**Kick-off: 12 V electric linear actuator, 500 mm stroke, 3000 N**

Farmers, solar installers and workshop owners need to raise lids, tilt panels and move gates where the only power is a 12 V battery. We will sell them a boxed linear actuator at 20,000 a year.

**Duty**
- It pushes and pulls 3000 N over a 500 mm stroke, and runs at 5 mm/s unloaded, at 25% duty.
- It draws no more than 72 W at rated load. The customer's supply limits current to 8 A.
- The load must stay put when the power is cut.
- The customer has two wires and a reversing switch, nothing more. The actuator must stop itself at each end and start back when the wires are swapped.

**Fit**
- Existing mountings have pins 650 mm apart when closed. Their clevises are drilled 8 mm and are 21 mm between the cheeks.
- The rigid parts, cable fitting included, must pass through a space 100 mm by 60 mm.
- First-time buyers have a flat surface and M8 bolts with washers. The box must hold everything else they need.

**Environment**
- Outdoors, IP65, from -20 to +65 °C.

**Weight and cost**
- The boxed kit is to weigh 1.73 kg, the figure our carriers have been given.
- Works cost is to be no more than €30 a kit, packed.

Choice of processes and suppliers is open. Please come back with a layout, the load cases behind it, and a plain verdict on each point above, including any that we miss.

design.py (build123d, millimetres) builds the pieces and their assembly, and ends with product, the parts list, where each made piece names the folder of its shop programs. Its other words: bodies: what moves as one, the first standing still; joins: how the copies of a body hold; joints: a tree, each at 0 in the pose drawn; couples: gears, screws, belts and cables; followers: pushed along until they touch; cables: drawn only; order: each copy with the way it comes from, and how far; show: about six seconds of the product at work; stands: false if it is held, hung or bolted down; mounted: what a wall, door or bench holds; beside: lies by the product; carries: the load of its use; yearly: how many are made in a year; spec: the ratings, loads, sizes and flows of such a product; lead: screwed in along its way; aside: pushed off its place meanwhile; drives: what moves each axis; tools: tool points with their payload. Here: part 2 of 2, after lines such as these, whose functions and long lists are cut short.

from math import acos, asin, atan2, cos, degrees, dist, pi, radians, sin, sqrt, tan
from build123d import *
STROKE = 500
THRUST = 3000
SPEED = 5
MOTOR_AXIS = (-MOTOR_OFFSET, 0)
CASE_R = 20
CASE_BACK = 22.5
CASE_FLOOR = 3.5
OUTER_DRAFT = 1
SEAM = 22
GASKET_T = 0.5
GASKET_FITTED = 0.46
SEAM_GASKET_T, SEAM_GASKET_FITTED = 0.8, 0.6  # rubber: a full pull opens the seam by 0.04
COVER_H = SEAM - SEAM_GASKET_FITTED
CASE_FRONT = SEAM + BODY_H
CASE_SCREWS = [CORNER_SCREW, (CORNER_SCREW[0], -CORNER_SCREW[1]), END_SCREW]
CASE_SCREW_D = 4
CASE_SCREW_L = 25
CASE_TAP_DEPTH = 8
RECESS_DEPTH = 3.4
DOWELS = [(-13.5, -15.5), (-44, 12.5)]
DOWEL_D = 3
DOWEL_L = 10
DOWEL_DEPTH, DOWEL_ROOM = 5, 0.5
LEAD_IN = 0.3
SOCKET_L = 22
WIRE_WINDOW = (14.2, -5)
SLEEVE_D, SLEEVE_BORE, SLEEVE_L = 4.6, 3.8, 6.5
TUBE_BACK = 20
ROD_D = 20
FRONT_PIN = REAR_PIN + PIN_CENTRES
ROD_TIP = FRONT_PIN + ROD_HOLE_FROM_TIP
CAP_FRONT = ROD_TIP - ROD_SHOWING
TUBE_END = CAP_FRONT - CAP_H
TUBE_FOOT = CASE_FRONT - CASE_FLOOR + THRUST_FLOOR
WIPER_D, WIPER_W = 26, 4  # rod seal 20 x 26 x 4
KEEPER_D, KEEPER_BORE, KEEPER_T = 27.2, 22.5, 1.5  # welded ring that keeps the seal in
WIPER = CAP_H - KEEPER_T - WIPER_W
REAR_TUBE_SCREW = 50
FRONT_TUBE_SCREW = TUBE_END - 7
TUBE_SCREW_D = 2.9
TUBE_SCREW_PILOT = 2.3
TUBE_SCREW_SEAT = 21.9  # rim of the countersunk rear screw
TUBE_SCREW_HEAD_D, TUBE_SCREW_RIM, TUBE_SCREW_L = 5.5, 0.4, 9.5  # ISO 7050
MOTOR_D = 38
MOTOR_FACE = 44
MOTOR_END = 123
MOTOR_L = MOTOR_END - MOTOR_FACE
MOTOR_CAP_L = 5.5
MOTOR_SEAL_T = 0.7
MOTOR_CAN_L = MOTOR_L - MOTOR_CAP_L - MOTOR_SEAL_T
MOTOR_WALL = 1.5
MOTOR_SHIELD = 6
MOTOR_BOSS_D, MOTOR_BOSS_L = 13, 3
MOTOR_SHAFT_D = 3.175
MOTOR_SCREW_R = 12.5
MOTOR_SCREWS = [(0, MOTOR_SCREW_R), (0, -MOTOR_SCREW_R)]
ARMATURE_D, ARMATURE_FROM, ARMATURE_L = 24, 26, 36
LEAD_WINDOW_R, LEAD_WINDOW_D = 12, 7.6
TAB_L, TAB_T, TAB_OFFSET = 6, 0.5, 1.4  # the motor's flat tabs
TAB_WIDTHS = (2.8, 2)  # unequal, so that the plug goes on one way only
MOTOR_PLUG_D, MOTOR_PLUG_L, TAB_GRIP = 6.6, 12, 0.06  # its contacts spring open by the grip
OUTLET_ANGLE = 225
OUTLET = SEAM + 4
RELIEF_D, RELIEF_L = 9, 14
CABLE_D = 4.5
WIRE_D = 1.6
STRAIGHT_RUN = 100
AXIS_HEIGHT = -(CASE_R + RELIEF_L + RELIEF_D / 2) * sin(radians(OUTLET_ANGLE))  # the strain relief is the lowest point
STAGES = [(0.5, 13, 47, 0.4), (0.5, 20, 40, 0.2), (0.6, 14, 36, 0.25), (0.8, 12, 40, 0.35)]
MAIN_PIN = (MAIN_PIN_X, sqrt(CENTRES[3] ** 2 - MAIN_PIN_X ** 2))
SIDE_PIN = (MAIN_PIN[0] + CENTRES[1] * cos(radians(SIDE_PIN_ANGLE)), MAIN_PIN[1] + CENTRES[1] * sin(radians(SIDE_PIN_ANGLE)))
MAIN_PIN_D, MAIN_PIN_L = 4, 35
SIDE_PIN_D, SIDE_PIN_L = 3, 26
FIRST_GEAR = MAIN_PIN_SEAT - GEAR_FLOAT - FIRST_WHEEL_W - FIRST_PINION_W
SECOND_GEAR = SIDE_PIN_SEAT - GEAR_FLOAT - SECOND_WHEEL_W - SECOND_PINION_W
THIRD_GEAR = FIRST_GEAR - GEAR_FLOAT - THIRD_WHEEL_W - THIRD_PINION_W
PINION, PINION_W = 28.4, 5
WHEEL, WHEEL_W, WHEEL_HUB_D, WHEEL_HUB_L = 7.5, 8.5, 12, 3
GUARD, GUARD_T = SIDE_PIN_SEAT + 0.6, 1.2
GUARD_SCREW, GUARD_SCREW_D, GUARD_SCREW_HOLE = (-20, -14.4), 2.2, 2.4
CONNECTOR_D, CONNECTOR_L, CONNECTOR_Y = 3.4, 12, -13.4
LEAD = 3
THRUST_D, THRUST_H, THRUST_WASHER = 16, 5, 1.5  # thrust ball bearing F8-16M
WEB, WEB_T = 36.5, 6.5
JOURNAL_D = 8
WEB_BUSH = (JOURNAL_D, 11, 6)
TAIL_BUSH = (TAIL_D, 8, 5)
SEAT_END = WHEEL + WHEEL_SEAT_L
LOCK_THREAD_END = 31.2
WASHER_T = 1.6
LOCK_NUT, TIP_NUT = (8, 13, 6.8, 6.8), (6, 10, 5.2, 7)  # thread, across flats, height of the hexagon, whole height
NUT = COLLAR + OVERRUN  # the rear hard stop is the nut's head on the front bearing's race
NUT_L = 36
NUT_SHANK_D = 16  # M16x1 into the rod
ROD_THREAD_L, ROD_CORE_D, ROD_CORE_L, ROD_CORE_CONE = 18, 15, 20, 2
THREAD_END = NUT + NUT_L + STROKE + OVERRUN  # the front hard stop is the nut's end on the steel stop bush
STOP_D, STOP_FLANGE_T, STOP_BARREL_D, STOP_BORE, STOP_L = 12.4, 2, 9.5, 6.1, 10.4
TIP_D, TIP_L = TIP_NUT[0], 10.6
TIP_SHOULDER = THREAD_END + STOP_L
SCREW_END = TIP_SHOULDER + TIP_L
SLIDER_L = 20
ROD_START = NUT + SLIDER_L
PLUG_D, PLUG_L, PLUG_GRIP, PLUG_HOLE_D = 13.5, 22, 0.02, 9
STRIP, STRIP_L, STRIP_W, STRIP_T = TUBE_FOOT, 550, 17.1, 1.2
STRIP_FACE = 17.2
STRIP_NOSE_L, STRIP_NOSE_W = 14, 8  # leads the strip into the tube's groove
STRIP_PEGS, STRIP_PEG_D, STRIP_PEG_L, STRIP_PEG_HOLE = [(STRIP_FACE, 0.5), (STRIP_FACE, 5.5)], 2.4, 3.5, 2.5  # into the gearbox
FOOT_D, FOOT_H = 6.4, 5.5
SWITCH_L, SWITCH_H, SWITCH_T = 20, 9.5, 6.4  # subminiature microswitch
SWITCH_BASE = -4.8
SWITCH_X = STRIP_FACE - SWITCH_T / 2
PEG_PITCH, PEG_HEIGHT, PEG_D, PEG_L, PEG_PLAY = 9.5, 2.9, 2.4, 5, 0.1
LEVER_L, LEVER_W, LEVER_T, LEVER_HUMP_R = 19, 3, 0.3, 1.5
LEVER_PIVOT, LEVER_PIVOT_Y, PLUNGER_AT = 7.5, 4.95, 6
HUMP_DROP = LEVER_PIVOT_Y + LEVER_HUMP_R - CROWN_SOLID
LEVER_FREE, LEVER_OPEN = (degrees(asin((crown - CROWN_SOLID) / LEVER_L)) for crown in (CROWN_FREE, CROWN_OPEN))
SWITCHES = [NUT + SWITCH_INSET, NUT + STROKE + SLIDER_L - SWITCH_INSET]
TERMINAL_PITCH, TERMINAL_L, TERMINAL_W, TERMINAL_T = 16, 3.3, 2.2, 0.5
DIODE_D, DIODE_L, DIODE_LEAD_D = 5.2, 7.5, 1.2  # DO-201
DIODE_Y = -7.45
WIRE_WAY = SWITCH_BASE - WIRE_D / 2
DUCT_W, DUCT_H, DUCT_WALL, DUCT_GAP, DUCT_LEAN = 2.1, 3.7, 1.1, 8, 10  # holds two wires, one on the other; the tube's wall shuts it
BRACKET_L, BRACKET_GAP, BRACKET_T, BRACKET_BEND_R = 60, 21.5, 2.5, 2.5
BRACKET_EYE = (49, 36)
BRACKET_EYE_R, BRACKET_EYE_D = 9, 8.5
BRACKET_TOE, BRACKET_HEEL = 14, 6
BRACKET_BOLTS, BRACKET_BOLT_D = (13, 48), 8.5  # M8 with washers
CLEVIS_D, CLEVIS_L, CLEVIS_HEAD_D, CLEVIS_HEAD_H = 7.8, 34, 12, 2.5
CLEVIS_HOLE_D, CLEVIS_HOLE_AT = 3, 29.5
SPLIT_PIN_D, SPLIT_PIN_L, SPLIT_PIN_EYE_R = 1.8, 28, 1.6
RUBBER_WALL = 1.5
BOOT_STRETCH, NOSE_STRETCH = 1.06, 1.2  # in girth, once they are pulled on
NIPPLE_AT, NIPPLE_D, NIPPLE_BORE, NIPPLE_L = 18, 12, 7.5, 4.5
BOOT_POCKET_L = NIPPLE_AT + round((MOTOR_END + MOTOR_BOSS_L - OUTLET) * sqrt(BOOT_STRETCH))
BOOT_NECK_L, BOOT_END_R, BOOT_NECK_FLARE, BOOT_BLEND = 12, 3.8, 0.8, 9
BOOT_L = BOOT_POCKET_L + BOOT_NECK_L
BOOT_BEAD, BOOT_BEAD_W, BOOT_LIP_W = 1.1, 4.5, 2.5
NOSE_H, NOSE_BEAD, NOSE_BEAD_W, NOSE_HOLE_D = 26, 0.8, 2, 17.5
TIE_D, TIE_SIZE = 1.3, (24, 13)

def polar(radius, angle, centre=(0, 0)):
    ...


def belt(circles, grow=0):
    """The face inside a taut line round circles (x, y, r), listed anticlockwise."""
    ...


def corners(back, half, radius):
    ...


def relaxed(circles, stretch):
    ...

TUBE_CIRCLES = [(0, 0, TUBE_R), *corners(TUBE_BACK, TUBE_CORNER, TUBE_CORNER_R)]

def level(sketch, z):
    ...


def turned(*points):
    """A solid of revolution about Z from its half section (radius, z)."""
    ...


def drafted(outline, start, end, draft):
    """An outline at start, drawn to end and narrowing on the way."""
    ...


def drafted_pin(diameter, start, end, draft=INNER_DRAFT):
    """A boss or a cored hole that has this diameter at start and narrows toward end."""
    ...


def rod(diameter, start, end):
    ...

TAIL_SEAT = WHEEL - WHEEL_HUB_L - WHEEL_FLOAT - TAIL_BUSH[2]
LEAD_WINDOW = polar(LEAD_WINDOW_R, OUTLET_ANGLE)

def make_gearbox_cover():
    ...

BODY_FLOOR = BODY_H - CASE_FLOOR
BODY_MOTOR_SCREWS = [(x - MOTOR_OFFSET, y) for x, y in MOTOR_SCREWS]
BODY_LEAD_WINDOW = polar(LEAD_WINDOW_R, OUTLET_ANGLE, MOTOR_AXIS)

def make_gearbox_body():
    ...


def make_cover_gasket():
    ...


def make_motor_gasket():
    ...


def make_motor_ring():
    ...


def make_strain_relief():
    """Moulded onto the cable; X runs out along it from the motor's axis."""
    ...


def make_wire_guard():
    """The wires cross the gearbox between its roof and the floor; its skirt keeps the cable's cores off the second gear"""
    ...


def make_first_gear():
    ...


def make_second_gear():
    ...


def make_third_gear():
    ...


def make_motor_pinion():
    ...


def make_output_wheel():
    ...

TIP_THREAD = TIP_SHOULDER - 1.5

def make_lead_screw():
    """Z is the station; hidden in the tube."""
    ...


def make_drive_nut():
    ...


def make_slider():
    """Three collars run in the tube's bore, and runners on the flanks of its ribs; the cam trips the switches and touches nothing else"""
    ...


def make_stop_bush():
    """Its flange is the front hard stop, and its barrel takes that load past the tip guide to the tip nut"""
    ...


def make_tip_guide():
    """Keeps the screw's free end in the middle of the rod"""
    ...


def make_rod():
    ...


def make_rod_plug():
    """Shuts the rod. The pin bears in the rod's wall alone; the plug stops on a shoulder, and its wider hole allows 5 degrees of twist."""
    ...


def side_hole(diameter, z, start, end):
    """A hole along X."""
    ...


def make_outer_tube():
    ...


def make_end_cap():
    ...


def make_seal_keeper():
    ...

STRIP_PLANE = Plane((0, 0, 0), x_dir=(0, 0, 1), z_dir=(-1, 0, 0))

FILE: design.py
DUCT_L = SWITCHES[1] - SWITCHES[0] - SWITCH_L - 2 * DUCT_GAP


def duct(width, start, end):
    """A block along the wires' way, from start to end above the strip's face; its ends lean, where the mould's halves shut."""
    with BuildPart() as block:
        for height in (start, end):
            with BuildSketch(STRIP_PLANE.offset(height)):
                with Locations((sum(SWITCHES) / 2 - STRIP, WIRE_WAY)):
                    Rectangle(DUCT_L - 2 * height * tan(radians(DUCT_LEAN)), width - 2 * (height - start) * tan(radians(OUTER_DRAFT)))
        loft(ruled=True)
    return block.part


def duct_room():
    return duct(DUCT_W, -STRIP_T, DUCT_H)


def make_switch_strip():
    """X = 0 is the face that carries the switches; the rear end stands on the tube's seat"""
    face = STRIP_PLANE
    foot = REAR_TUBE_SCREW - STRIP
    first, last = (station - STRIP for station in SWITCHES)
    side = [(STRIP_W / 2, 0), (STRIP_W / 2, STRIP_L - STRIP_NOSE_L), (STRIP_NOSE_W / 2, STRIP_L)]
    with BuildPart() as strip:
        with BuildSketch(Plane.YZ):
            Polygon(*side, *[(-y, z) for y, z in reversed(side)], align=None)
        extrude(amount=STRIP_T, taper=2)
        add(duct(DUCT_W + 2 * DUCT_WALL, 0, DUCT_H + DUCT_WALL))
        add(duct_room(), mode=Mode.SUBTRACT)
        # Pegs that hold it in the gearbox while the tube slides on
        r = STRIP_PEG_D / 2
        with Locations(*[(0, y) for _, y in STRIP_PEGS]):
            add(turned((0, -STRIP_PEG_L), (r - 0.4, -STRIP_PEG_L), (r, 1 - STRIP_PEG_L), (r, 3), (r - 0.6, 5), (0, 5)))
        # Pegs for the switches, and the foot that takes the rear screw
        with BuildSketch(face):
            with Locations((first, SWITCH_BASE + PEG_HEIGHT), (last, SWITCH_BASE + PEG_HEIGHT)):
                with GridLocations(PEG_PITCH, 0, 2, 1):
                    Circle((PEG_D - PEG_PLAY) / 2)
        extrude(amount=PEG_L)
        with Locations(face * Location((foot, 0))):
            add(drafted_pin(FOOT_D, 0, FOOT_H, 1))
            add(rod(TUBE_SCREW_PILOT, -STRIP_T, FOOT_H), mode=Mode.SUBTRACT)
    return strip.part


# ======== Kit

def cheek_outline(bottom):
    """A bracket's cheek from the height bottom up; x along the base."""
    def touch(point, side):
        way = atan2(point[1] - BRACKET_EYE[1], point[0] - BRACKET_EYE[0])
        return polar(BRACKET_EYE_R, degrees(way + side * acos(BRACKET_EYE_R / dist(point, BRACKET_EYE))), BRACKET_EYE)

    toe, heel = (0, BRACKET_TOE), (BRACKET_L, BRACKET_HEEL)
    with BuildSketch() as cheek:
        with BuildLine():
            Polyline(touch(toe, -1), toe, (0, bottom), (BRACKET_L, bottom), heel, touch(heel, 1))
            ThreePointArc(touch(heel, 1), polar(BRACKET_EYE_R, 60, BRACKET_EYE), touch(toe, -1))
        make_face()
        fillet(cheek.vertices().sort_by_distance((*toe, 0))[0], 2)
    return cheek.sketch


def make_bracket():
    """The base lies on XY, the cheeks stand along Z."""
    width = BRACKET_GAP + 2 * BRACKET_T
    with BuildPart() as bracket:
        with BuildSketch(Plane.YZ):
            RectangleRounded(width, 2 * BRACKET_L, BRACKET_BEND_R + BRACKET_T, align=(Align.CENTER, Align.MIN))
            with Locations((0, BRACKET_T)):
                RectangleRounded(BRACKET_GAP, 2 * BRACKET_L, BRACKET_BEND_R, align=(Align.CENTER, Align.MIN), mode=Mode.SUBTRACT)
        extrude(amount=BRACKET_L)
        with BuildSketch(Plane.XZ):
            add(cheek_outline(0))
            with Locations(BRACKET_EYE):
                Circle(BRACKET_EYE_D / 2, mode=Mode.SUBTRACT)
        extrude(amount=width, both=True, mode=Mode.INTERSECT)
        with Locations(*[(x, 0) for x in BRACKET_BOLTS]):
            Cylinder(BRACKET_BOLT_D / 2, 3 * BRACKET_T, mode=Mode.SUBTRACT)
    return bracket.part


CLEVIS_OUTLINE = [(0, -CLEVIS_L), (CLEVIS_D / 2 - 0.8, -CLEVIS_L), (CLEVIS_D / 2, 1.2 - CLEVIS_L), (CLEVIS_D / 2, -0.3), (CLEVIS_D / 2 + 0.3, 0),
                  (CLEVIS_HEAD_D / 2 - 0.3, 0), (CLEVIS_HEAD_D / 2, 0.3), (CLEVIS_HEAD_D / 2, CLEVIS_HEAD_H - 0.8), (CLEVIS_HEAD_D / 2 - 0.8, CLEVIS_HEAD_H), (0, CLEVIS_HEAD_H)]


def make_clevis_pin():
    with BuildPart() as pin:
        add(turned(*CLEVIS_OUTLINE))
        add(side_hole(CLEVIS_HOLE_D, -CLEVIS_HOLE_AT, -CLEVIS_D, CLEVIS_D), mode=Mode.SUBTRACT)
    return pin.part


BOOT_MOUTH = relaxed([(*MOTOR_AXIS, CASE_R), (0, 0, CASE_R - 0.1), *corners(CASE_BACK, 9, 9), (0, 0, CASE_R - 0.1)], BOOT_STRETCH)
BOOT_NECK = relaxed(TUBE_CIRCLES, BOOT_STRETCH)
BOOT_SHOULDER = [*relaxed([(*MOTOR_AXIS, MOTOR_D / 2)], BOOT_STRETCH), *[(x, y, r + BOOT_NECK_FLARE) for x, y, r in (*BOOT_NECK, BOOT_NECK[0])]]
NOSE_INSIDE = relaxed(TUBE_CIRCLES, NOSE_STRETCH)
BOOT_R = BOOT_MOUTH[0][2] + RUBBER_WALL


def boot_body(wall):
    """The sleeve over gearbox and motor with its neck round the tube: the room inside, or with its wall."""
    with BuildPart() as body:
        loft([belt(BOOT_MOUTH, wall).face(), level(belt(BOOT_SHOULDER, wall), BOOT_POCKET_L + wall).face()], ruled=True)
        fillet(body.edges().group_by(Axis.Z)[-1], BOOT_END_R - RUBBER_WALL + wall)
        # The neck blends into the pocket's end
        loft([level(belt([(-BOOT_BLEND * share ** 2, 0, BOOT_NECK[0][2]), *BOOT_NECK[1:]], wall + BOOT_NECK_FLARE * share), BOOT_L - share * (BOOT_NECK_L + BOOT_END_R)).face()
              for share in (1, 0.5, 0)])
    return body.part


def bead(outline, start, width):
    with BuildPart() as ring:
        extrude(level(outline, start), width)
        fillet(ring.edges().filter_by(Plane.XY), min(0.35 * width, 0.8 * BOOT_BEAD))
    return ring.part


def make_motor_boot():
    nipple = Location((*BOOT_MOUTH[0][:2], NIPPLE_AT)) * Rot(0, 0, OUTLET_ANGLE) * Rot(0, 90, 0)
    with BuildPart() as boot:
        add(boot_body(RUBBER_WALL))
        add(bead(belt(BOOT_MOUTH, RUBBER_WALL + BOOT_BEAD), 0, BOOT_BEAD_W))
        add(bead(belt(BOOT_NECK, RUBBER_WALL + BOOT_BEAD), BOOT_L - BOOT_LIP_W, BOOT_LIP_W))
        with Locations(nipple):
            add(rod(NIPPLE_D, BOOT_R - 4, BOOT_R + NIPPLE_L))
            add(rod(NIPPLE_BORE, BOOT_R - 5, BOOT_R + NIPPLE_L), mode=Mode.SUBTRACT)
        add(boot_body(0), mode=Mode.SUBTRACT)
    return boot.part


def make_nose_cap():
    inside, hole_d = NOSE_INSIDE, NOSE_HOLE_D
    with BuildPart() as cap:
        add(drafted(belt(inside, RUBBER_WALL), 0, NOSE_H, 1))
        fillet(cap.edges().group_by(Axis.Z)[-1], 1.2)
        add(bead(belt(inside, RUBBER_WALL + NOSE_BEAD), 0, NOSE_BEAD_W))
        with Locations((0, 0, NOSE_H - 0.5)):
            Torus(hole_d / 2 + 0.8, 0.9)
        add(drafted(belt(inside), 0, NOSE_H - RUBBER_WALL, 1), mode=Mode.SUBTRACT)
        add(rod(hole_d, 0, NOSE_H + 1), mode=Mode.SUBTRACT)
    return cap.part


# ======== Bought parts

def motor_tabs(thickness=TAB_T):
    """X points away from the motor's axis."""
    with BuildSketch() as tabs:
        for side, width in zip((-1, 1), TAB_WIDTHS):
            with Locations((0, side * TAB_OFFSET)):
                Rectangle(width, thickness)
    return tabs.sketch


def make_motor_can():
    """The can with its commutator-end shield, boss and flat tabs, which are insulated from it"""
    with BuildPart() as can:
        add(rod(MOTOR_D, 0, MOTOR_CAN_L))
        add(rod(MOTOR_D - 2 * MOTOR_WALL, MOTOR_SHIELD, MOTOR_CAN_L), mode=Mode.SUBTRACT)
        add(rod(MOTOR_BOSS_D, -MOTOR_BOSS_L, 0))
        add(rod(MOTOR_SHAFT_D + 0.03, -MOTOR_BOSS_L, MOTOR_SHIELD), mode=Mode.SUBTRACT)
        with Locations(*MOTOR_SCREWS):
            add(rod(3, 0, MOTOR_SHIELD), mode=Mode.SUBTRACT)
        extrude(motor_tabs().moved(Location((*LEAD_WINDOW, 0), OUTLET_ANGLE)), -TAB_L)
    return can.part


def make_motor_breaker():
    """The bimetal breaker on the brush plate, in series with one brush"""
    with BuildPart() as breaker:
        Box(7, 3.5, 14, align=(Align.CENTER, Align.CENTER, Align.MIN))
        fillet(breaker.edges().filter_by(Axis.Z), 1)
    return breaker.part


def make_motor_plug():
    with BuildPart() as plug:
        add(rod(MOTOR_PLUG_D, -MOTOR_PLUG_L, 0))
        chamfer(plug.edges().filter_by(GeomType.CIRCLE), 0.5)
        extrude(motor_tabs(TAB_T - TAB_GRIP), -TAB_L - 1, mode=Mode.SUBTRACT)
    return plug.part


def make_wire_connector():
    """A bullet and its socket in their sleeve"""
    with BuildPart() as connector:
        add(rod(CONNECTOR_D, -CONNECTOR_L / 2, CONNECTOR_L / 2))
        chamfer(connector.edges().filter_by(GeomType.CIRCLE), 0.6)
    return connector.part


def make_motor_end_seal():
    with BuildPart() as seal:
        add(rod(MOTOR_D, 0, MOTOR_SEAL_T))
        add(rod(MOTOR_D - 2 * MOTOR_WALL, 0, MOTOR_SEAL_T), mode=Mode.SUBTRACT)
    return seal.part


def make_motor_end_cap():
    """With its bearing boss and the sunk heads of the two tie bolts."""
    with BuildPart() as cap:
        add(rod(MOTOR_D, 0, MOTOR_CAP_L))
        fillet(cap.edges().sort_by(Axis.Z)[-1], 1)
        add(rod(MOTOR_BOSS_D - 1, 0, MOTOR_CAP_L + MOTOR_BOSS_L))
        fillet(cap.edges().sort_by(Axis.Z)[-1], 0.8)
        add(rod(MOTOR_D - 2 * MOTOR_WALL, -2, 0))
        add(rod(MOTOR_D - 4 * MOTOR_WALL, -2, 2), mode=Mode.SUBTRACT)
        add(rod(MOTOR_SHAFT_D + 0.03, 0, MOTOR_CAP_L + 1.5), mode=Mode.SUBTRACT)
        with Locations((0, 14.5, MOTOR_CAP_L), (0, -14.5, MOTOR_CAP_L)):
            add(turned((2.5, 0), (2.8, 0), (2.8, -0.6), (2.5, -0.6)), mode=Mode.SUBTRACT)
            Box(3, 0.7, 2, mode=Mode.SUBTRACT)
            Box(0.7, 3, 2, mode=Mode.SUBTRACT)
    return cap.part


def make_motor_magnet():
    with BuildPart() as magnet:
        with BuildSketch(Plane.XZ):
            with Locations((ARMATURE_D / 2 + 0.5, -2)):
                Rectangle(MOTOR_D / 2 - MOTOR_WALL - ARMATURE_D / 2 - 0.5, ARMATURE_L + 4, align=Align.MIN)
        revolve(axis=Axis.Z, revolution_arc=130)
    return magnet.part


def make_motor_brush():
    """A carbon in its holder"""
    with BuildPart() as brush:
        with Locations((5.05, 0, 0)):
            Box(MOTOR_D / 2 - MOTOR_WALL - 6, 4, 8, align=(Align.MIN, Align.CENTER, Align.MIN))
    return brush.part


def make_motor_rotor():
    """Shaft, commutator, and the slotted stack with its windings"""
    end = ARMATURE_FROM + ARMATURE_L
    with BuildPart() as rotor:
        add(rod(MOTOR_SHAFT_D, PINION - MOTOR_FACE, MOTOR_L + 1))
        chamfer(rotor.edges().sort_by(Axis.Z)[0], LEAD_IN)
        add(turned((0, MOTOR_SHIELD + 0.1), (5, MOTOR_SHIELD + 0.1), (5, ARMATURE_FROM - 8), (10.5, ARMATURE_FROM - 4), (10.5, end + 4), (6, end + 7), (0, end + 7)))
        with BuildSketch(Plane.XY.offset(ARMATURE_FROM)):
            Circle(ARMATURE_D / 2)
            with PolarLocations(ARMATURE_D / 2, 12):
                Rectangle(2.4, 1.6, mode=Mode.SUBTRACT)
        extrude(amount=ARMATURE_L)
    return rotor.part


BALL_D, BALL_CIRCLE_R = 2.4, 6


def make_thrust_bearing():
    """Housing washer, balls and cage."""
    with BuildPart() as bearing:
        add(rod(THRUST_D, 0, THRUST_WASHER))
        add(rod(THRUST_D - 1, THRUST_H / 2 - 0.4, THRUST_H / 2 + 0.4))
        add(rod(JOURNAL_D + 0.2, 0, THRUST_H), mode=Mode.SUBTRACT)
        with Locations((0, 0, THRUST_H / 2)):
            with PolarLocations(BALL_CIRCLE_R, 9):
                Sphere(BALL_D / 2)
    return bearing.part


def make_thrust_race():
    """The shaft washer of the same bearing."""
    with BuildPart() as race:
        add(rod(THRUST_D - 0.2, THRUST_H - THRUST_WASHER, THRUST_H))
        add(rod(JOURNAL_D, 0, THRUST_H), mode=Mode.SUBTRACT)
        with Locations((0, 0, THRUST_H / 2)):
            Torus(BALL_CIRCLE_R, BALL_D / 2 + 0.01, mode=Mode.SUBTRACT)
    return race.part


def make_bush(inside, outside, length):
    with BuildPart() as bush:
        add(rod(outside + 0.03, 0, length))
        add(rod(inside + 0.01, 0, length), mode=Mode.SUBTRACT)
        chamfer(bush.edges().filter_by(GeomType.CIRCLE), LEAD_IN)
    return bush.part


def make_pin(diameter, length):
    with BuildPart() as pin:
        add(rod(diameter, 0, length))
        chamfer(pin.edges().filter_by(GeomType.CIRCLE), diameter / 10)
    return pin.part


def make_pan_screw(diameter, length, head_d, head_h, point=0):
    r = diameter / 2
    tip = [(0.3, -length), (r, point - length)] if point else [(0.77 * r, -length), (r, 0.12 * diameter - length)]
    with BuildPart() as screw:
        add(turned((0, -length), *tip, (r, 0), (head_d / 2, 0), (head_d / 2, head_h), (0, head_h)))
        fillet(screw.edges().sort_by(Axis.Z)[-1], 0.55 * head_h)
        with Locations((0, 0, head_h)):
            Box(0.55 * head_d, 0.22 * diameter, head_h, mode=Mode.SUBTRACT)
            Box(0.22 * diameter, 0.55 * head_d, head_h, mode=Mode.SUBTRACT)
    return screw.part


def make_tube_screw():
    """Origin at the lower edge of the head's rim."""
    r, head_r, tip = TUBE_SCREW_D / 2, TUBE_SCREW_HEAD_D / 2, TUBE_SCREW_RIM - TUBE_SCREW_L
    with BuildPart() as screw:
        add(turned((0, tip), (0.3, tip), (r, tip + 2.3), (r, r - head_r), (head_r, 0), (head_r, TUBE_SCREW_RIM), (0, TUBE_SCREW_RIM)))
        with Locations((0, 0, TUBE_SCREW_RIM)):
            Box(head_r, 0.6, 2, mode=Mode.SUBTRACT)
            Box(0.6, head_r, 2, mode=Mode.SUBTRACT)
    return screw.part


def make_wire_sleeve():
    with BuildPart() as sleeve:
        add(rod(SLEEVE_D, 0, SLEEVE_L))
        add(rod(SLEEVE_BORE, 0, SLEEVE_L), mode=Mode.SUBTRACT)
    return sleeve.part


def make_washer(inside, outside):
    with BuildPart() as washer:
        add(rod(outside, 0, WASHER_T))
        add(rod(inside, 0, WASHER_T), mode=Mode.SUBTRACT)
    return washer.part


def make_lock_nut(thread_d, across_flats, hexagon_h, height):
    with BuildPart() as nut:
        with BuildSketch():
            RegularPolygon(across_flats / 2, 6, major_radius=False)
        extrude(amount=hexagon_h)
        if height > hexagon_h:
            add(turned((0, hexagon_h), (0.47 * across_flats, hexagon_h), (0.4 * across_flats, height), (0, height)))
        add(rod(thread_d, 0, height), mode=Mode.SUBTRACT)
    return nut.part


def make_rod_seal():
    outer, inner = WIPER_D / 2 + 0.1, ROD_D / 2
    with BuildPart() as seal:
        add(turned((outer, 0), (outer, WIPER_W), (inner - 0.2, WIPER_W), (inner + 0.5, WIPER_W - 1.2), (inner - 0.2, 1), (inner + 0.6, 0.8),
                   (inner + 1.4, WIPER_W - 1.4), (outer - 1.2, WIPER_W - 1.4), (outer - 1.2, 0)))
    return seal.part


def make_limit_switch():
    """Origin in the middle of its base; two terminals, common and normally closed."""
    pivot = LEVER_PIVOT_Y - SWITCH_BASE
    with BuildPart() as switch:
        Box(SWITCH_T, SWITCH_H, SWITCH_L, align=(Align.CENTER, Align.MIN, Align.CENTER))
        for side in (-1, 1):
            with Locations((0, PEG_HEIGHT, side * PEG_PITCH / 2)):
                Cylinder(PEG_D / 2, 2 * SWITCH_T, rotation=(0, 90, 0), mode=Mode.SUBTRACT)
            with Locations((0, 0, side * TERMINAL_PITCH / 2)):
                Box(TERMINAL_W, TERMINAL_L, TERMINAL_T, align=(Align.CENTER, Align.MAX, Align.CENTER))
        # The lever's ears, and the rooms for its hinge and plunger
        with Locations((0, pivot, LEVER_PIVOT)):
            Cylinder(0.9, SWITCH_T, rotation=(0, 90, 0))
            Cylinder(1, LEVER_W + 0.1, rotation=(0, 90, 0), mode=Mode.SUBTRACT)
        with Locations((0, SWITCH_H, LEVER_PIVOT - PLUNGER_AT)):
            Box(LEVER_W + 0.1, 5, 2.8, mode=Mode.SUBTRACT)
    return switch.part


def make_switch_lever():
    """The lever with its hump and the plunger under it, pressed solid; origin on its hinge."""
    hump = (-HUMP_DROP, -LEVER_L)
    with BuildPart() as lever:
        with BuildSketch(Plane.YZ):
            Circle(0.6)
            Rectangle(LEVER_T, LEVER_L, align=(Align.CENTER, Align.MAX))
            with Locations((0, -PLUNGER_AT)):
                Rectangle(2.5, 2, align=(Align.MAX, Align.CENTER))
            with Locations(hump):
                Circle(LEVER_HUMP_R)
                Circle(LEVER_HUMP_R - LEVER_T, mode=Mode.SUBTRACT)
            with Locations((-LEVER_T / 2, -LEVER_L)):
                Rectangle(2 * LEVER_HUMP_R, 3 * LEVER_HUMP_R, align=(Align.MAX, Align.CENTER), mode=Mode.SUBTRACT)
        extrude(amount=LEVER_W / 2, both=True)
    return lever.part


def make_diode():
    with BuildPart() as diode:
        add(rod(DIODE_D, -DIODE_L / 2, DIODE_L / 2))
        add(rod(DIODE_LEAD_D, -TERMINAL_PITCH / 2 - 1, TERMINAL_PITCH / 2 + 1))
    return diode.part


def make_split_pin():
    """The legs lie along -X from the eye."""
    leg = SPLIT_PIN_D / 2
    with BuildPart() as pin:
        with BuildSketch():
            add(belt([(0, 0, SPLIT_PIN_EYE_R + leg), (-4, 0, leg - 0.05)]))
            Rectangle(SPLIT_PIN_L + 2, SPLIT_PIN_D, align=(Align.MAX, Align.CENTER))
            Rectangle(SPLIT_PIN_L + 4, leg, align=(Align.MAX, Align.MAX))
            add(belt([(0, 0, SPLIT_PIN_EYE_R), (-3.2, 0, 0.1)]), mode=Mode.SUBTRACT)
            Rectangle(SPLIT_PIN_L + 4, 0.06, align=(Align.MAX, Align.CENTER), mode=Mode.SUBTRACT)
        extrude(amount=SPLIT_PIN_D - 0.4)
    return pin.part


# ======== Assembly

def at(station, across=(0, 0), turn=0):
    """Places a piece of the actuator."""
    return Location((station, across[0], AXIS_HEIGHT + across[1])) * Plane.YZ.location * Rot(0, 0, turn)


def point(station, across=(0, 0)):
    return [station, across[0], AXIS_HEIGHT + across[1]]


def meshed(stage, wheel, wheel_turn, pinion):
    """The turn of a stage's pinion that puts a gap opposite its wheel's tooth."""
    _, small, large, _ = STAGES[stage]
    line = degrees(atan2(pinion[1] - wheel[1], pinion[0] - wheel[0]))
    return line + 180 + 180 / small - (wheel_turn - line) * large / small


THIRD_TURN = meshed(3, (0, 0), 0, MAIN_PIN)
SECOND_TURN = meshed(2, MAIN_PIN, THIRD_TURN, SIDE_PIN)
FIRST_TURN = meshed(1, SIDE_PIN, SECOND_TURN, MAIN_PIN)
PINION_TURN = meshed(0, MAIN_PIN, FIRST_TURN, MOTOR_AXIS)
FLIP = Rot(180, 0, 0)

OUTWARD = Rot(0, 90, 0)
SQUEEZE = (GASKET_T - GASKET_FITTED) / 2
DIODE_AXIS = (SWITCH_X - (TERMINAL_W + DIODE_LEAD_D) / 2, DIODE_Y)
SWITCH_TURNS = (0, 180)  # each lever points away from the middle of the stroke
PIVOTS = [SWITCHES[0] + LEVER_PIVOT, SWITCHES[1] - LEVER_PIVOT]
LEVER_ANGLES = (LEVER_OPEN, LEVER_FREE)
CONNECTOR = CASE_FRONT - CASE_FLOOR - CONNECTOR_D / 2
SLEEVE = CASE_FRONT - CASE_FLOOR - 0.5
LOCK_WASHER = WEB - THRUST_H - WASHER_T

BRACKET_PLACES = [(238.5, -93.5), (321.5, -96)]
CLEVIS_PLACES = [(352, -174), (350, -195.5)]
SPLIT_PIN_PLACES = [(283, -174.5), (282, -195.5)]
BOOT_PLACE = (27, -163)
BOOT_HEIGHT = -(BOOT_R + NIPPLE_L + NIPPLE_D / 2) * sin(radians(OUTLET_ANGLE))
NOSE_PLACE = (201, -190)
HANK = (109, -84)
HANK_LOOP_R = 14
CLEVIS_LEAN = degrees(asin((CLEVIS_HEAD_D - CLEVIS_D) / 2 / (CLEVIS_L - 0.9)))

if __name__ == "__main__":
    motor_gasket, thrust_bearing, thrust_race = make_motor_gasket(), make_thrust_bearing(), make_thrust_race()
    cover_screw, motor_screw = make_pan_screw(CASE_SCREW_D, CASE_SCREW_L, 8, 3.1), make_pan_screw(3, 16, 5.6, 2.4)
    dowel, magnet, brush = make_pin(DOWEL_D, DOWEL_L), make_motor_magnet(), make_motor_brush()
    switch, lever, diode = make_limit_switch(), make_switch_lever(), make_diode()
    bracket, clevis_pin, split_pin = make_bracket(), make_clevis_pin(), make_split_pin()
    assembly = Compound(children=[
        at(SEAM) * make_gearbox_body(),  # Gearbox body-1
        at(0) * make_gearbox_cover(),  # Gearbox cover-1
        at(COVER_H - (SEAM_GASKET_T - SEAM_GASKET_FITTED) / 2) * make_cover_gasket(),  # Cover gasket-1
        *[at(RECESS_DEPTH, place) * FLIP * cover_screw for place in CASE_SCREWS],  # Cover screw
        *[at(SEAM + DOWEL_DEPTH - DOWEL_L, place) * dowel for place in DOWELS],  # Dowel
        at(CASE_FRONT - MAIN_PIN_L, MAIN_PIN) * make_pin(MAIN_PIN_D, MAIN_PIN_L),  # Main gear pin-1
        at(CASE_FRONT - SIDE_PIN_L, SIDE_PIN) * make_pin(SIDE_PIN_D, SIDE_PIN_L),  # Side gear pin-1
        at(SLEEVE, WIRE_WINDOW) * make_wire_sleeve(),  # Wire sleeve-1
        at(OUTLET, MOTOR_AXIS, OUTLET_ANGLE) * make_strain_relief(),  # Strain relief-1
        at(MOTOR_FACE, BODY_LEAD_WINDOW, OUTLET_ANGLE) * make_motor_plug(),  # Motor plug-1
        at(CONNECTOR, (0, CONNECTOR_Y)) * OUTWARD * make_wire_connector(),  # Wire connector-1
        at(GUARD) * make_wire_guard(),  # Wire guard-1
        at(GUARD, GUARD_SCREW) * FLIP * make_pan_screw(GUARD_SCREW_D, 6.5, 4.2, 1.8, 1.8),  # Guard screw-1
        *[at(station - SQUEEZE, MOTOR_AXIS) * motor_gasket for station in (CASE_FRONT, MOTOR_FACE - GASKET_FITTED)],  # Motor gasket
        at(CASE_FRONT + GASKET_FITTED, MOTOR_AXIS) * make_motor_ring(),  # Motor ring-1
        at(MOTOR_FACE, MOTOR_AXIS) * make_motor_can(),  # Motor can-1
        at(MOTOR_FACE + MOTOR_CAN_L, MOTOR_AXIS) * make_motor_end_seal(),  # Motor end seal-1
        at(MOTOR_END - MOTOR_CAP_L, MOTOR_AXIS) * make_motor_end_cap(),  # Motor end cap-1
        *[at(MOTOR_FACE + ARMATURE_FROM, MOTOR_AXIS, turn) * magnet for turn in (-65, 115)],  # Motor magnet
        *[at(MOTOR_FACE + MOTOR_SHIELD, MOTOR_AXIS, turn) * brush for turn in (0, 180)],  # Motor brush
        at(MOTOR_FACE + MOTOR_SHIELD, polar(MOTOR_SCREW_R, OUTLET_ANGLE, MOTOR_AXIS), OUTLET_ANGLE + 90) * make_motor_breaker(),  # Motor thermal breaker-1
        at(MOTOR_FACE, MOTOR_AXIS) * make_motor_rotor(),  # Motor rotor-1
        *[at(SEAM + BODY_FLOOR, place) * FLIP * motor_screw for place in BODY_MOTOR_SCREWS],  # Motor screw
        at(PINION, MOTOR_AXIS, PINION_TURN) * make_motor_pinion(),  # Motor pinion-1
        at(FIRST_GEAR, MAIN_PIN, FIRST_TURN) * make_first_gear(),  # First gear-1
        at(SECOND_GEAR, SIDE_PIN, SECOND_TURN) * make_second_gear(),  # Second gear-1
        at(THIRD_GEAR, MAIN_PIN, THIRD_TURN) * make_third_gear(),  # Third gear-1
        at(WHEEL) * make_output_wheel(),  # Output wheel-1
        at(0) * make_lead_screw(),  # Lead screw-1
        at(TAIL_SEAT) * make_bush(*TAIL_BUSH),  # Tail bush-1
        at(WEB + (WEB_T - WEB_BUSH[2]) / 2) * make_bush(*WEB_BUSH),  # Web bush-1
        *[place * thrust_bearing for place in (at(WEB) * FLIP, at(WEB + WEB_T))],  # Thrust bearing
        *[place * thrust_race for place in (at(WEB) * FLIP, at(WEB + WEB_T))],  # Thrust race
        at(LOCK_WASHER) * make_washer(8.4, 16),  # Washer-1
        at(LOCK_WASHER) * FLIP * make_lock_nut(*LOCK_NUT),  # Lock nut-1
        at(THREAD_END) * make_stop_bush(),  # Stop bush-1
        at(THREAD_END + STOP_FLANGE_T) * make_tip_guide(),  # Tip guide-1
        at(TIP_SHOULDER) * make_washer(6.4, 12),  # Tip washer-1
        at(TIP_SHOULDER + WASHER_T) * make_lock_nut(*TIP_NUT),  # Tip nut-1
        at(NUT) * make_drive_nut(),  # Drive nut-1
        at(NUT) * make_slider(),  # Slider-1
        at(ROD_START) * make_rod(),  # Rod-1
        at(ROD_TIP - PLUG_L) * make_rod_plug(),  # Rod plug-1
        at(TUBE_FOOT) * make_outer_tube(),  # Outer tube-1
        at(TUBE_END) * make_end_cap(),  # End cap-1
        at(TUBE_END + WIPER) * make_rod_seal(),  # Rod seal-1
        at(CAP_FRONT - KEEPER_T) * make_seal_keeper(),  # Seal keeper-1
        at(REAR_TUBE_SCREW, (TUBE_SCREW_SEAT, 0)) * OUTWARD * make_tube_screw(),  # Tube screw-1
        at(FRONT_TUBE_SCREW, (TUBE_BACK, 0)) * OUTWARD * make_pan_screw(TUBE_SCREW_D, 6.5, 5.5, 2.4, 2.3),  # Cap screw-1
        at(STRIP, (STRIP_FACE, 0)) * make_switch_strip(),  # Switch strip-1
        *[at(station, (SWITCH_X, SWITCH_BASE)) * Rot(0, turn, 0) * switch for station, turn in zip(SWITCHES, SWITCH_TURNS)],  # Limit switch
        *[at(station, (SWITCH_X, LEVER_PIVOT_Y)) * Rot(0, turn, 0) * Rot(angle, 0, 0) * lever for station, turn, angle in zip(PIVOTS, SWITCH_TURNS, LEVER_ANGLES)],  # Switch lever
        *[at(station, DIODE_AXIS) * Rot(turn, 0, 0) * diode for station, turn in zip(SWITCHES, SWITCH_TURNS)],  # Diode
        *[Location((x, y, BRACKET_GAP / 2 + BRACKET_T), (90, 0, 0)) * bracket for x, y in BRACKET_PLACES],  # Bracket
        *[Location((x, y, CLEVIS_HEAD_D / 2), (0, 90 - CLEVIS_LEAN, 0)) * clevis_pin for x, y in CLEVIS_PLACES],  # Clevis pin
        *[Location((x, y, 0)) * split_pin for x, y in SPLIT_PIN_PLACES],  # Split pin
        Location((*BOOT_PLACE, BOOT_HEIGHT)) * Plane.YZ.location * make_motor_boot(),  # Motor boot-1
        Location((*NOSE_PLACE, 0), (0, 0, 178)) * make_nose_cap(),  # Nose cap-1
    ])


def made(folder, material, finish, **more):
    return {"folder": folder, "material": material, "finish": finish, **more}


def tapped(d, pitch, start, end, across=(0, 0), male=False):
    return {"male": male, "d": d, "pitch": pitch, "from": [*across, start], "to": [*across, end]}


def way_between(before, after):
    """A cable's direction where two legs meet; a long leg stays straight."""
    longer = max(before, after, key=lambda leg: leg.length)
    return longer if longer.length > STRAIGHT_RUN else before.normalized() * after.length + after.normalized() * before.length


def cable(d, finish, points, first=None, last=None):
    """A cable that runs smoothly through its points."""
    spots = [Vector(*p) for p in points]
    legs = [b - a for a, b in zip(spots, spots[1:])]
    ways = [Vector(*first) if first else legs[0], *(way_between(a, b) for a, b in zip(legs, legs[1:])), Vector(*last) if last else legs[-1]]
    return {"d": d, "finish": finish, "through": [["frame", list(p), list(way.normalized())] for p, way in zip(spots, ways)]}


def outlet(radius, station=OUTLET, side=0):
    """A point on the cable's way out of the gearbox, or beside it."""
    return point(station, polar(side, OUTLET_ANGLE + 90, polar(radius, OUTLET_ANGLE, MOTOR_AXIS)))


def hank():
    """Three figures of eight, tied in the middle."""
    (x, y), low, pitch = HANK, CABLE_D / 2 + TIE_D, CABLE_D + 0.1
    points = []
    for lap in range(3):
        z = CABLE_D / 2 + (2 - lap) * pitch
        right, left = (x + 34 - lap, y + 10 - 4.5 * lap), (x - 42 - lap, y + 1 - 4 * lap)
        points += [(x, y + (1.5 - lap) * pitch, low), *[(*polar(HANK_LOOP_R, angle, right), z + rise) for angle, rise in ((115, 0), (60, 0), (0, 0), (-50, 1), (-100, 2))]]
        points += [(x, y + (1 - lap) * pitch, low + pitch), *[(*polar(HANK_LOOP_R, angle, left), z + rise) for angle, rise in ((80, 4.6), (130, 2), (180, 0), (235, 0), (290, 0))]]
    return [*points, (x, y - 1.5 * pitch, low)]


def twist_tie():
    """Once round the middle of the hank, with its twisted end."""
    (x, y), (width, height) = HANK, TIE_SIZE
    loop = [(x + angle / 180 - 1, y + width / 2 * cos(radians(angle)), (height + TIE_D) / 2 + height / 2 * sin(radians(angle))) for angle in range(180, 541, 30)]
    return [*loop, (x + 2.5, y - width / 2 - 4, TIE_D)]


def copies(name, count):
    return [f"{name}-{k + 1}" for k in range(count)]


def put(what, way, travel):
    return {"put": what if isinstance(what, list) else [what], "from": way, "travel": travel}


def shaft(name, across):
    return {"name": name, "type": "hinge", "on": "frame", "moves": name, "at": point(SEAM, across), "axis": FRONT}


FRONT, REAR, SIDE, UP = [1, 0, 0], [-1, 0, 0], [0, 1, 0], [0, 0, 1]
MOTOR = "brushed permanent-magnet DC motor 38 x 79, 12 V 6 A, 6200 rpm, 0.1 N m rated, 0.135 N m at 8 A, class F, with thermal breaker and suppression capacitor"
THRUST_BEARING = "thrust ball bearing F8-16M 8x16x5"
SWITCH = "subminiature microswitch 10 A with formed lever, normally closed, 1.6 mm overtravel"
ON_FLOOR = CABLE_D / 2
ON_STRIP, ON_TERMINAL = (STRIP_FACE - WIRE_D / 2 - 0.1, WIRE_WAY), (STRIP_FACE - 1.5 * WIRE_D - 0.2, WIRE_WAY)
TERMINALS = [station + side * (TERMINAL_PITCH + TERMINAL_T) / 2 for station in SWITCHES for side in (-1, 1)]
MOTOR_PLUG = MOTOR_FACE - MOTOR_PLUG_L
LOWER_WIRE, UPPER_WIRE = 32.4, 30.75  # stations of the two wires under the guard
GUARD_WAY = [(-35, -16.25), (-31, -15.8), (-25.5, -12.4), (-20, -11.2), (-13.5, -10.9)]
OUT = [0, cos(radians(OUTLET_ANGLE)), sin(radians(OUTLET_ANGLE))]
IN = [-v for v in OUT]
LEAD_END = (185.5, -83.5, ON_FLOOR)
KIT = [*copies("Bracket", 2), *copies("Clevis pin", 2), *copies("Split pin", 2), "Motor boot-1", "Nose cap-1"]
MOTOR_FIXED = ["Motor can-1", "Motor end seal-1", "Motor end cap-1", *copies("Motor magnet", 2), *copies("Motor brush", 2), "Motor thermal breaker-1"]

product = {
    "name": "Electric linear actuator 12 V, 500 mm stroke, 3000 N",
    "yearly": 20000,
    "pieces": {
        "Gearbox body": made("gearbox_body", "aluminium A380", "#b4b5b7 paint", threads=[tapped(CASE_SCREW_D, 0.7, 0, CASE_TAP_DEPTH, place) for place in CASE_SCREWS]),
        "Gearbox cover": made("gearbox_cover", "aluminium A380", "#b4b5b7 paint"),
        "Cover gasket": made("cover_gasket", "rubber NBR", "black rubber"),
        "Motor gasket": made("motor_gasket", "card", "black rubber"),
        "Motor ring": made("motor_ring", "aluminium A380", "aluminium"),
        "Strain relief": made("strain_relief", "TPE", "black rubber"),
        "Wire guard": made("wire_guard", "PBT-GF30", "black plastic"),
        "Motor pinion": made("motor_pinion", "steel C45", "steel"),
        "First gear": made("first_gear", "sintered steel", "steel"),
        "Second gear": made("second_gear", "sintered steel", "steel"),
        "Third gear": made("third_gear", "sintered steel", "steel"),
        "Output wheel": made("output_wheel", "sintered steel", "steel"),
        "Lead screw": made("lead_screw", "steel C45", "blackened steel",
                           threads=[tapped(JOURNAL_D, 1, SEAT_END, LOCK_THREAD_END, male=True), tapped(TIP_D, 1, TIP_THREAD, SCREW_END, male=True)]),
        "Drive nut": made("drive_nut", "phosphor bronze", "bronze", threads=[tapped(NUT_SHANK_D, 1, SLIDER_L - 2, NUT_L, male=True)]),
        "Slider": made("slider", "acetal (POM)", "white plastic"),
        "Stop bush": made("stop_bush", "free-cutting steel 11SMnPb30", "blackened steel"),
        "Tip guide": made("tip_guide", "acetal (POM)", "white plastic"),
        # Hard-chromed once its eye is drilled
        "Rod": made("rod", "steel C45", "steel", threads=[tapped(NUT_SHANK_D, 1, 0, ROD_THREAD_L)]),
        "Rod plug": made("rod_plug", "free-cutting steel 11SMnPb30", "zinc steel"),
        "Outer tube": made("outer_tube", "aluminium 6063-T6", "aluminium"),
        "End cap": made("end_cap", "PA6-GF30", "black plastic"),
        "Seal keeper": made("seal_keeper", "PA6-GF30", "black plastic"),
        # Glass-filled, the strip grows with heat much as the tube and the wires do
        "Switch strip": made("switch_strip", "PBT-GF30", "#dcdcd6 plastic"),
        "Bracket": made("bracket", "mild steel S235", "zinc steel"),
        "Clevis pin": made("clevis_pin", "cold-heading steel C10C", "zinc steel"),
        "Motor boot": made("motor_boot", "rubber EPDM", "#38383b rubber"),
        "Nose cap": made("nose_cap", "rubber EPDM", "#38383b rubber"),
        "Motor can": {"bought": MOTOR, "material": "steel", "finish": "zinc steel", "grams": 115, "threads": [tapped(3, 0.5, 0, MOTOR_SHIELD, place) for place in MOTOR_SCREWS]},
        "Motor end seal": {"bought": MOTOR, "material": "fibre", "finish": "black plastic", "grams": 0.2},
        "Motor end cap": {"bought": MOTOR, "material": "aluminium", "finish": "aluminium", "grams": 20},
        "Motor magnet": {"bought": MOTOR, "material": "ferrite", "finish": "dark grey paint", "grams": 33},
        "Motor brush": {"bought": MOTOR, "material": "carbon", "finish": "black plastic", "grams": 1},
        "Motor thermal breaker": {"bought": MOTOR, "material": "steel", "finish": "steel", "grams": 1},
        "Motor rotor": {"bought": MOTOR, "material": "steel", "finish": "copper", "grams": 120},
        "Thrust bearing": {"bought": THRUST_BEARING, "material": "bearing steel 100Cr6", "finish": "steel", "grams": 2.5},
        "Thrust race": {"bought": THRUST_BEARING, "material": "bearing steel 100Cr6", "finish": "steel", "grams": 1.6},
        "Web bush": {"bought": "oil-filled sintered bronze bush 8x11x6", "material": "sintered bronze", "finish": "bronze", "grams": 1.8},
        "Tail bush": {"bought": "oil-filled sintered bronze bush 5x8x5, ISO 2795", "material": "sintered bronze", "finish": "bronze", "grams": 1},
        "Rod seal": {"bought": "rod wiper seal 20x26x4 NBR", "material": "rubber NBR", "finish": "black rubber", "grams": 1},
        "Limit switch": {"bought": SWITCH, "material": "plastic", "finish": "#7a3520 plastic", "grams": 1.8},
        "Switch lever": {"bought": SWITCH, "material": "stainless steel 304", "finish": "stainless", "grams": 0.2},
        "Diode": {"bought": "silicon rectifier diode BY550-1000, 1000 V, 5 A steady, 60 A repetitive peak, DO-201", "material": "copper", "finish": "black plastic", "grams": 1},
        "Motor plug": {"bought": "polarised 2-pole plug for flat motor tabs, 10 A", "material": "plastic", "finish": "white plastic", "grams": 0.7},
        "Wire connector": {"bought": "insulated 2 mm bullet connector pair, 15 A", "material": "plastic", "finish": "black plastic", "grams": 0.5},
        "Wire sleeve": {"bought": f"silicone sleeving 3.8 x 0.4, cut to {SLEEVE_L}", "material": "silicone", "finish": "black rubber", "grams": 0.04},
        "Split pin": {"bought": "split pin ISO 1234 2x28", "material": "steel", "finish": "zinc steel", "grams": 0.7},
        # Cover and motor screws have a thread-lock patch; the cover screws' heads are bedded in sealant
        "Cover screw": {"bought": f"ISO7045 M{CASE_SCREW_D}x{CASE_SCREW_L}", "finish": "stainless"},
        "Motor screw": {"bought": "ISO7045 M3x16"},
        "Tube screw": {"bought": "countersunk tapping screw ISO 7050 ST2.9x9.5", "material": "stainless steel 304", "finish": "stainless", "grams": 0.4,
                       "threads": [tapped(TUBE_SCREW_D, -1.1, (TUBE_SCREW_D - TUBE_SCREW_HEAD_D) / 2, TUBE_SCREW_RIM - TUBE_SCREW_L, male=True)]},
        "Cap screw": {"bought": "TAPPING 2.9x6.5", "finish": "stainless"},
        "Guard screw": {"bought": "TAPPING 2.2x6.5", "finish": "stainless"},
        "Dowel": {"bought": f"ISO2338 {DOWEL_D}x{DOWEL_L}"},
        "Main gear pin": {"bought": f"hardened dowel pin ISO 8734 {MAIN_PIN_D}x{MAIN_PIN_L}", "material": "bearing steel 100Cr6", "finish": "steel", "grams": 3.4},
        "Side gear pin": {"bought": f"hardened dowel pin ISO 8734 {SIDE_PIN_D}x{SIDE_PIN_L}", "material": "bearing steel 100Cr6", "finish": "steel", "grams": 1.4},
        "Washer": {"bought": "ISO7089 M8"},
        # The free-running nut is run up to 0.2 N m, which leaves the thrust bearings no float and about 130 N of preload, and is set with high-strength thread lock
        "Lock nut": {"bought": "ISO4032 M8x1"},
        "Tip washer": {"bought": f"ISO7089 M{TIP_D}"},
        "Tip nut": {"bought": f"ISO7040 M{TIP_D}"},
    },
    # The tip guide is free to turn on the stop bush
    "bodies": {
        "frame": ["Gearbox body-1"],
        "rod": ["Rod-1", "Rod plug-1", "Drive nut-1", "Slider-1"],
        "screw": ["Lead screw-1", "Output wheel-1", "Lock nut-1", "Washer-1", *copies("Thrust race", 2), "Stop bush-1", "Tip guide-1", "Tip washer-1", "Tip nut-1"],
        "third gear": ["Third gear-1"],
        "second gear": ["Second gear-1"],
        "first gear": ["First gear-1"],
        "motor": ["Motor rotor-1", "Motor pinion-1"],
        "rear switch": ["Switch lever-1"],
        "front switch": ["Switch lever-2"],
    },
    "joins": [
        *[[pin, "Gearbox body-1", "press"] for pin in ("Main gear pin-1", "Side gear pin-1", *copies("Dowel", 2), "Web bush-1")],
        ["Tail bush-1", "Gearbox cover-1", "press"],
        ["Motor pinion-1", "Motor rotor-1", "press"],
        ["Rod plug-1", "Rod-1", "press"],
        ["Seal keeper-1", "End cap-1", "weld"],  # ultrasonic
        # The tube's faced foot is pressed onto its seat while a structural acrylic fills and seals the socket; the cap is bedded in a sealant that can be parted
        ["Outer tube-1", "Gearbox body-1", "glue"],
        ["End cap-1", "Outer tube-1", "glue"],
        *[[f"Limit switch-{k}", "Switch strip-1", "glue"] for k in (1, 2)],
        ["Wire sleeve-1", "Gearbox body-1", "glue"],
        ["Lock nut-1", "Lead screw-1", "glue"],  # thread lock
        ["Motor plug-1", "Motor can-1", "press"],
        *[[f"Diode-{k}", f"Limit switch-{k}", "solder"] for k in (1, 2)],
    ],
    "joints": [
        {"name": "stroke", "type": "slide", "on": "frame", "moves": "rod", "at": point(CAP_FRONT), "axis": FRONT, "range": [0, STROKE]},
        shaft("screw", (0, 0)), shaft("third gear", MAIN_PIN), shaft("second gear", SIDE_PIN), shaft("first gear", MAIN_PIN), shaft("motor", MOTOR_AXIS),
        *[{"name": name, "type": "hinge", "on": "frame", "moves": name, "at": point(station, (SWITCH_X, LEVER_PIVOT_Y)), "axis": [0, side, 0], "range": [-angle, LEVER_FREE - angle]}
          for name, station, side, angle in zip(("rear switch", "front switch"), PIVOTS, (1, -1), LEVER_ANGLES)],
    ],
    "couples": [
        {"follows": "screw", "drive": "stroke", "ratio": -360 / LEAD, "between": ["Lead screw-1", "Drive nut-1"]},
        *[{"follows": follows, "drive": drive, "ratio": -STAGES[stage][2] / STAGES[stage][1], "between": pair} for stage, follows, drive, pair in (
            (3, "third gear", "screw", ["Third gear-1", "Output wheel-1"]),
            (2, "second gear", "third gear", ["Second gear-1", "Third gear-1"]),
            (1, "first gear", "second gear", ["First gear-1", "Second gear-1"]),
            (0, "motor", "first gear", ["Motor pinion-1", "First gear-1"]))],
    ],
    "followers": [{"joint": name, "between": [f"Switch lever-{k}", "Slider-1"], "toward": 1} for k, name in ((1, "rear switch"), (2, "front switch"))],
    # The motor has 0.018 N m/A, 0.65 ohm and 0.5 A idle; the gears give 62:1 at 72 %; the greased screw, at a friction of 0.15, takes 4.1 N m for 3000 N.
    # Unloaded it runs at 5 mm/s. 3000 N takes 5.6 A at 3.4 mm/s, with the cable's drop: 20 W in the winding, under 60 K a stroke, at 25 % duty. The peak is the thrust at the supply's 8 A limit.
    # Unpowered, only the thread's friction and the motor's drag hold the load.
    "drives": [{"joint": "stroke", "by": ["Motor can-1", "Motor rotor-1"], "rated": THRUST, "peak": 4400, "speed": SPEED}],
    "tools": [{"on": "Rod-1", "at": point(FRONT_PIN), "payload_kg": 300}],
    # One rail: 12 V DC, 6 A at rated load, on 2 x 0.5 mm2 thin-wall cable, from the user's supply and reversing controller, which must limit the current to 8 A.
    # In a jam the motor's self-resetting breaker, which holds 6 A, opens within a minute. There is no driver, brake or encoder.
    # Red goes to the motor's plug; blue from the plug to the rear limit switch; a red link from there to the front switch; black back through the bullet connector.
    # Red to plus extends the rod. Each switch is normally closed and bridged by its diode, which conducts only for the half second in which the rod backs off:
    # the rear diode's anode is on the blue wire, the front one's on the black. The wires run under the guard and in the strip's duct.
    # The cable's sheath is unfilled, so that the air which the rod displaces passes along it to the dry controller, and not past the seals.
    "cables": [
        cable(CABLE_D, "black rubber", [outlet(CASE_R - 4), outlet(CASE_R + RELIEF_L - 2), (36, -69, ON_FLOOR), (54, -70, ON_FLOOR), (80, -71, ON_FLOOR), *hank(),
                                        (131, -95, ON_FLOOR), (156, -95, ON_FLOOR), LEAD_END], OUT),
        cable(TIE_D, "black plastic", twist_tie()),
        cable(WIRE_D, "red plastic", [(184, -83, ON_FLOOR), (197, -82, 1.5), (210, -87, 1), (222, -93, 1)]),
        cable(WIRE_D, "black plastic", [(184, -85, ON_FLOOR), (197, -84, 1.5), (210, -89, 1), (222, -95, 1)]),
        *[cable(0.9, "zinc steel", [(222, y, 1), (228, y - 3, 1)]) for y in (-93, -95)],
        cable(WIRE_D, "red plastic", [outlet(CASE_R - 3.5, side=-0.9), outlet(LEAD_WINDOW_R + 0.4, MOTOR_PLUG - 1.5, -TAB_OFFSET), outlet(LEAD_WINDOW_R + 0.3, MOTOR_PLUG, -TAB_OFFSET)], IN, FRONT),
        cable(WIRE_D, "blue plastic", [
            outlet(LEAD_WINDOW_R + 0.5, LOWER_WIRE + 0.3, MOTOR_PLUG_D / 2 - 0.1), point(LOWER_WIRE, (-38.6, -15)), *[point(LOWER_WIRE, place) for place in GUARD_WAY],
            point(LOWER_WIRE, (-7, -10.7)), point(LOWER_WIRE - 0.3, (0, -10.7)), point(30.9, (6.5, -9.3)), point(29.9, (11, -7)),
            point(SLEEVE, (13.45, -5.45)), point(SLEEVE + SLEEVE_L, (13.45, -5.45)), point(TERMINALS[0] - 6, ON_TERMINAL), point(TERMINALS[0], ON_TERMINAL)], None, FRONT),
        cable(WIRE_D, "red plastic", [point(TERMINALS[1], ON_TERMINAL), point(TERMINALS[2], ON_TERMINAL)], FRONT, FRONT),
        cable(WIRE_D, "black plastic", [
            outlet(CASE_R - 3.5, side=0.9), point(28.4, (-44.5, -10.9)), point(UPPER_WIRE - 0.1, (-42.8, -11.8)), point(UPPER_WIRE, (-39.4, -14.7)),
            *[point(UPPER_WIRE, place) for place in GUARD_WAY], point(31, (-9.3, -12.2)), point(CONNECTOR, (-CONNECTOR_L / 2, CONNECTOR_Y))], IN, SIDE),
        cable(WIRE_D, "black plastic", [
            point(CONNECTOR, (CONNECTOR_L / 2, CONNECTOR_Y)), point(30.8, (10.3, -11.3)), point(29.3, (13.6, -7)), point(SLEEVE, (14.9, -4.6)), point(SLEEVE + SLEEVE_L, (14.9, -4.6)),
            point(REAR_TUBE_SCREW - 3, ON_STRIP), point(TERMINALS[3] - 6, ON_STRIP), point(TERMINALS[3], (SWITCH_X + (TERMINAL_W + WIRE_D) / 2, WIRE_WAY))], SIDE, FRONT),
    ],
    "order": [
        {"put": ["Gearbox body-1"]},
        put(["Web bush-1", "Main gear pin-1", "Side gear pin-1", *copies("Dowel", 2)], REAR, 40),
        put("Wire sleeve-1", REAR, 20),
        {"group": "motor", "steps": [
            {"put": [*MOTOR_FIXED, "Motor rotor-1"]},
            put("Motor gasket-2", REAR, 20), put("Motor ring-1", REAR, 25), put("Motor gasket-1", REAR, 20), put("Motor pinion-1", REAR, 10)]},
        put("@motor", FRONT, 40),
        put(copies("Motor screw", 2), REAR, 35),
        put(["Thrust bearing-2", "Thrust race-2"], FRONT, 25),
        put("Lead screw-1", FRONT, 70),
        put(["Thrust bearing-1", "Thrust race-1"], REAR, 45),
        put("Washer-1", REAR, 40),
        put("Lock nut-1", REAR, 40),
        {**put("Drive nut-1", FRONT, SCREW_END - NUT + 1), "lead": LEAD, "at": point(0)},
        put("Slider-1", FRONT, SCREW_END - NUT + 1),
        put("Stop bush-1", FRONT, 25),
        put("Tip guide-1", FRONT, 22),
        put("Tip washer-1", FRONT, 15),
        put("Tip nut-1", FRONT, 15),
        {"group": "strip", "steps": [
            {"put": ["Switch strip-1"]},
            put(["Limit switch-1", "Switch lever-1"], [0, -1, 0], 10),
            put(["Limit switch-2", "Switch lever-2"], [0, -1, 0], 10),
            put(copies("Diode", 2), [0, -1, 0], 10)]},
        # The slider, still loose on the nut, is pushed forward, so that its cam is clear of the rear switch while the strip's pegs go home
        {"put": ["@strip"], "path": [[SOCKET_L + STRIP_PEG_L + 2, 0, 0], [0, 20, 0]], "aside": {"Slider-1": [3 * SLIDER_L, 0, 0]}},
        {"group": "rod", "steps": [{"put": ["Rod-1"]}, put("Rod plug-1", FRONT, 25)]},
        # The rod is screwed on for the last of this way, and its eye is set parallel to the lug's before the thread lock cures
        put("@rod", FRONT, SCREW_END - ROD_START + 1),
        put("Outer tube-1", FRONT, ROD_TIP - TUBE_FOOT + 1),
        put("Tube screw-1", SIDE, 12),
        {"group": "cap", "steps": [{"put": ["End cap-1"]}, put("Rod seal-1", FRONT, 8), put("Seal keeper-1", FRONT, 5)]},
        put("@cap", FRONT, 55),
        put("Cap screw-1", SIDE, 10),
        put(["Motor plug-1", "Wire connector-1"], REAR, 25),
        put("Strain relief-1", REAR, 15),
        put("Wire guard-1", REAR, 40),
        put("Guard screw-1", REAR, 15),
        put("First gear-1", REAR, 40),
        put("Second gear-1", REAR, 40),
        put("Third gear-1", REAR, 30),
        put("Cover gasket-1", REAR, 30),
        put("Output wheel-1", REAR, 25),
        {"group": "cover", "steps": [{"put": ["Gearbox cover-1"]}, put("Tail bush-1", FRONT, 30)]},
        put("@cover", REAR, 30),
        put(copies("Cover screw", 3), REAR, 30),
        put(KIT, UP, 60),
    ],
    "show": [{"move": {"stroke": STROKE}, "seconds": 3}, {"move": {"stroke": 0}, "seconds": 3}],
    "stands": False,
    "mounted": ["Gearbox cover-1"],
    "beside": KIT,
    "carries": [{"on": ["Rod-1"], "newtons": THRUST, "way": REAR}],
    "spec": {
        "grams": 1730, "volts": 12, "watts": 72, "ip": 65, "celsius": [-20, 65], "use": "outdoor",
        "loads": [{"on": "Rod-1", "newtons": THRUST, "way": way, "at": point(FRONT_PIN)} for way in (REAR, FRONT)],
    },
}
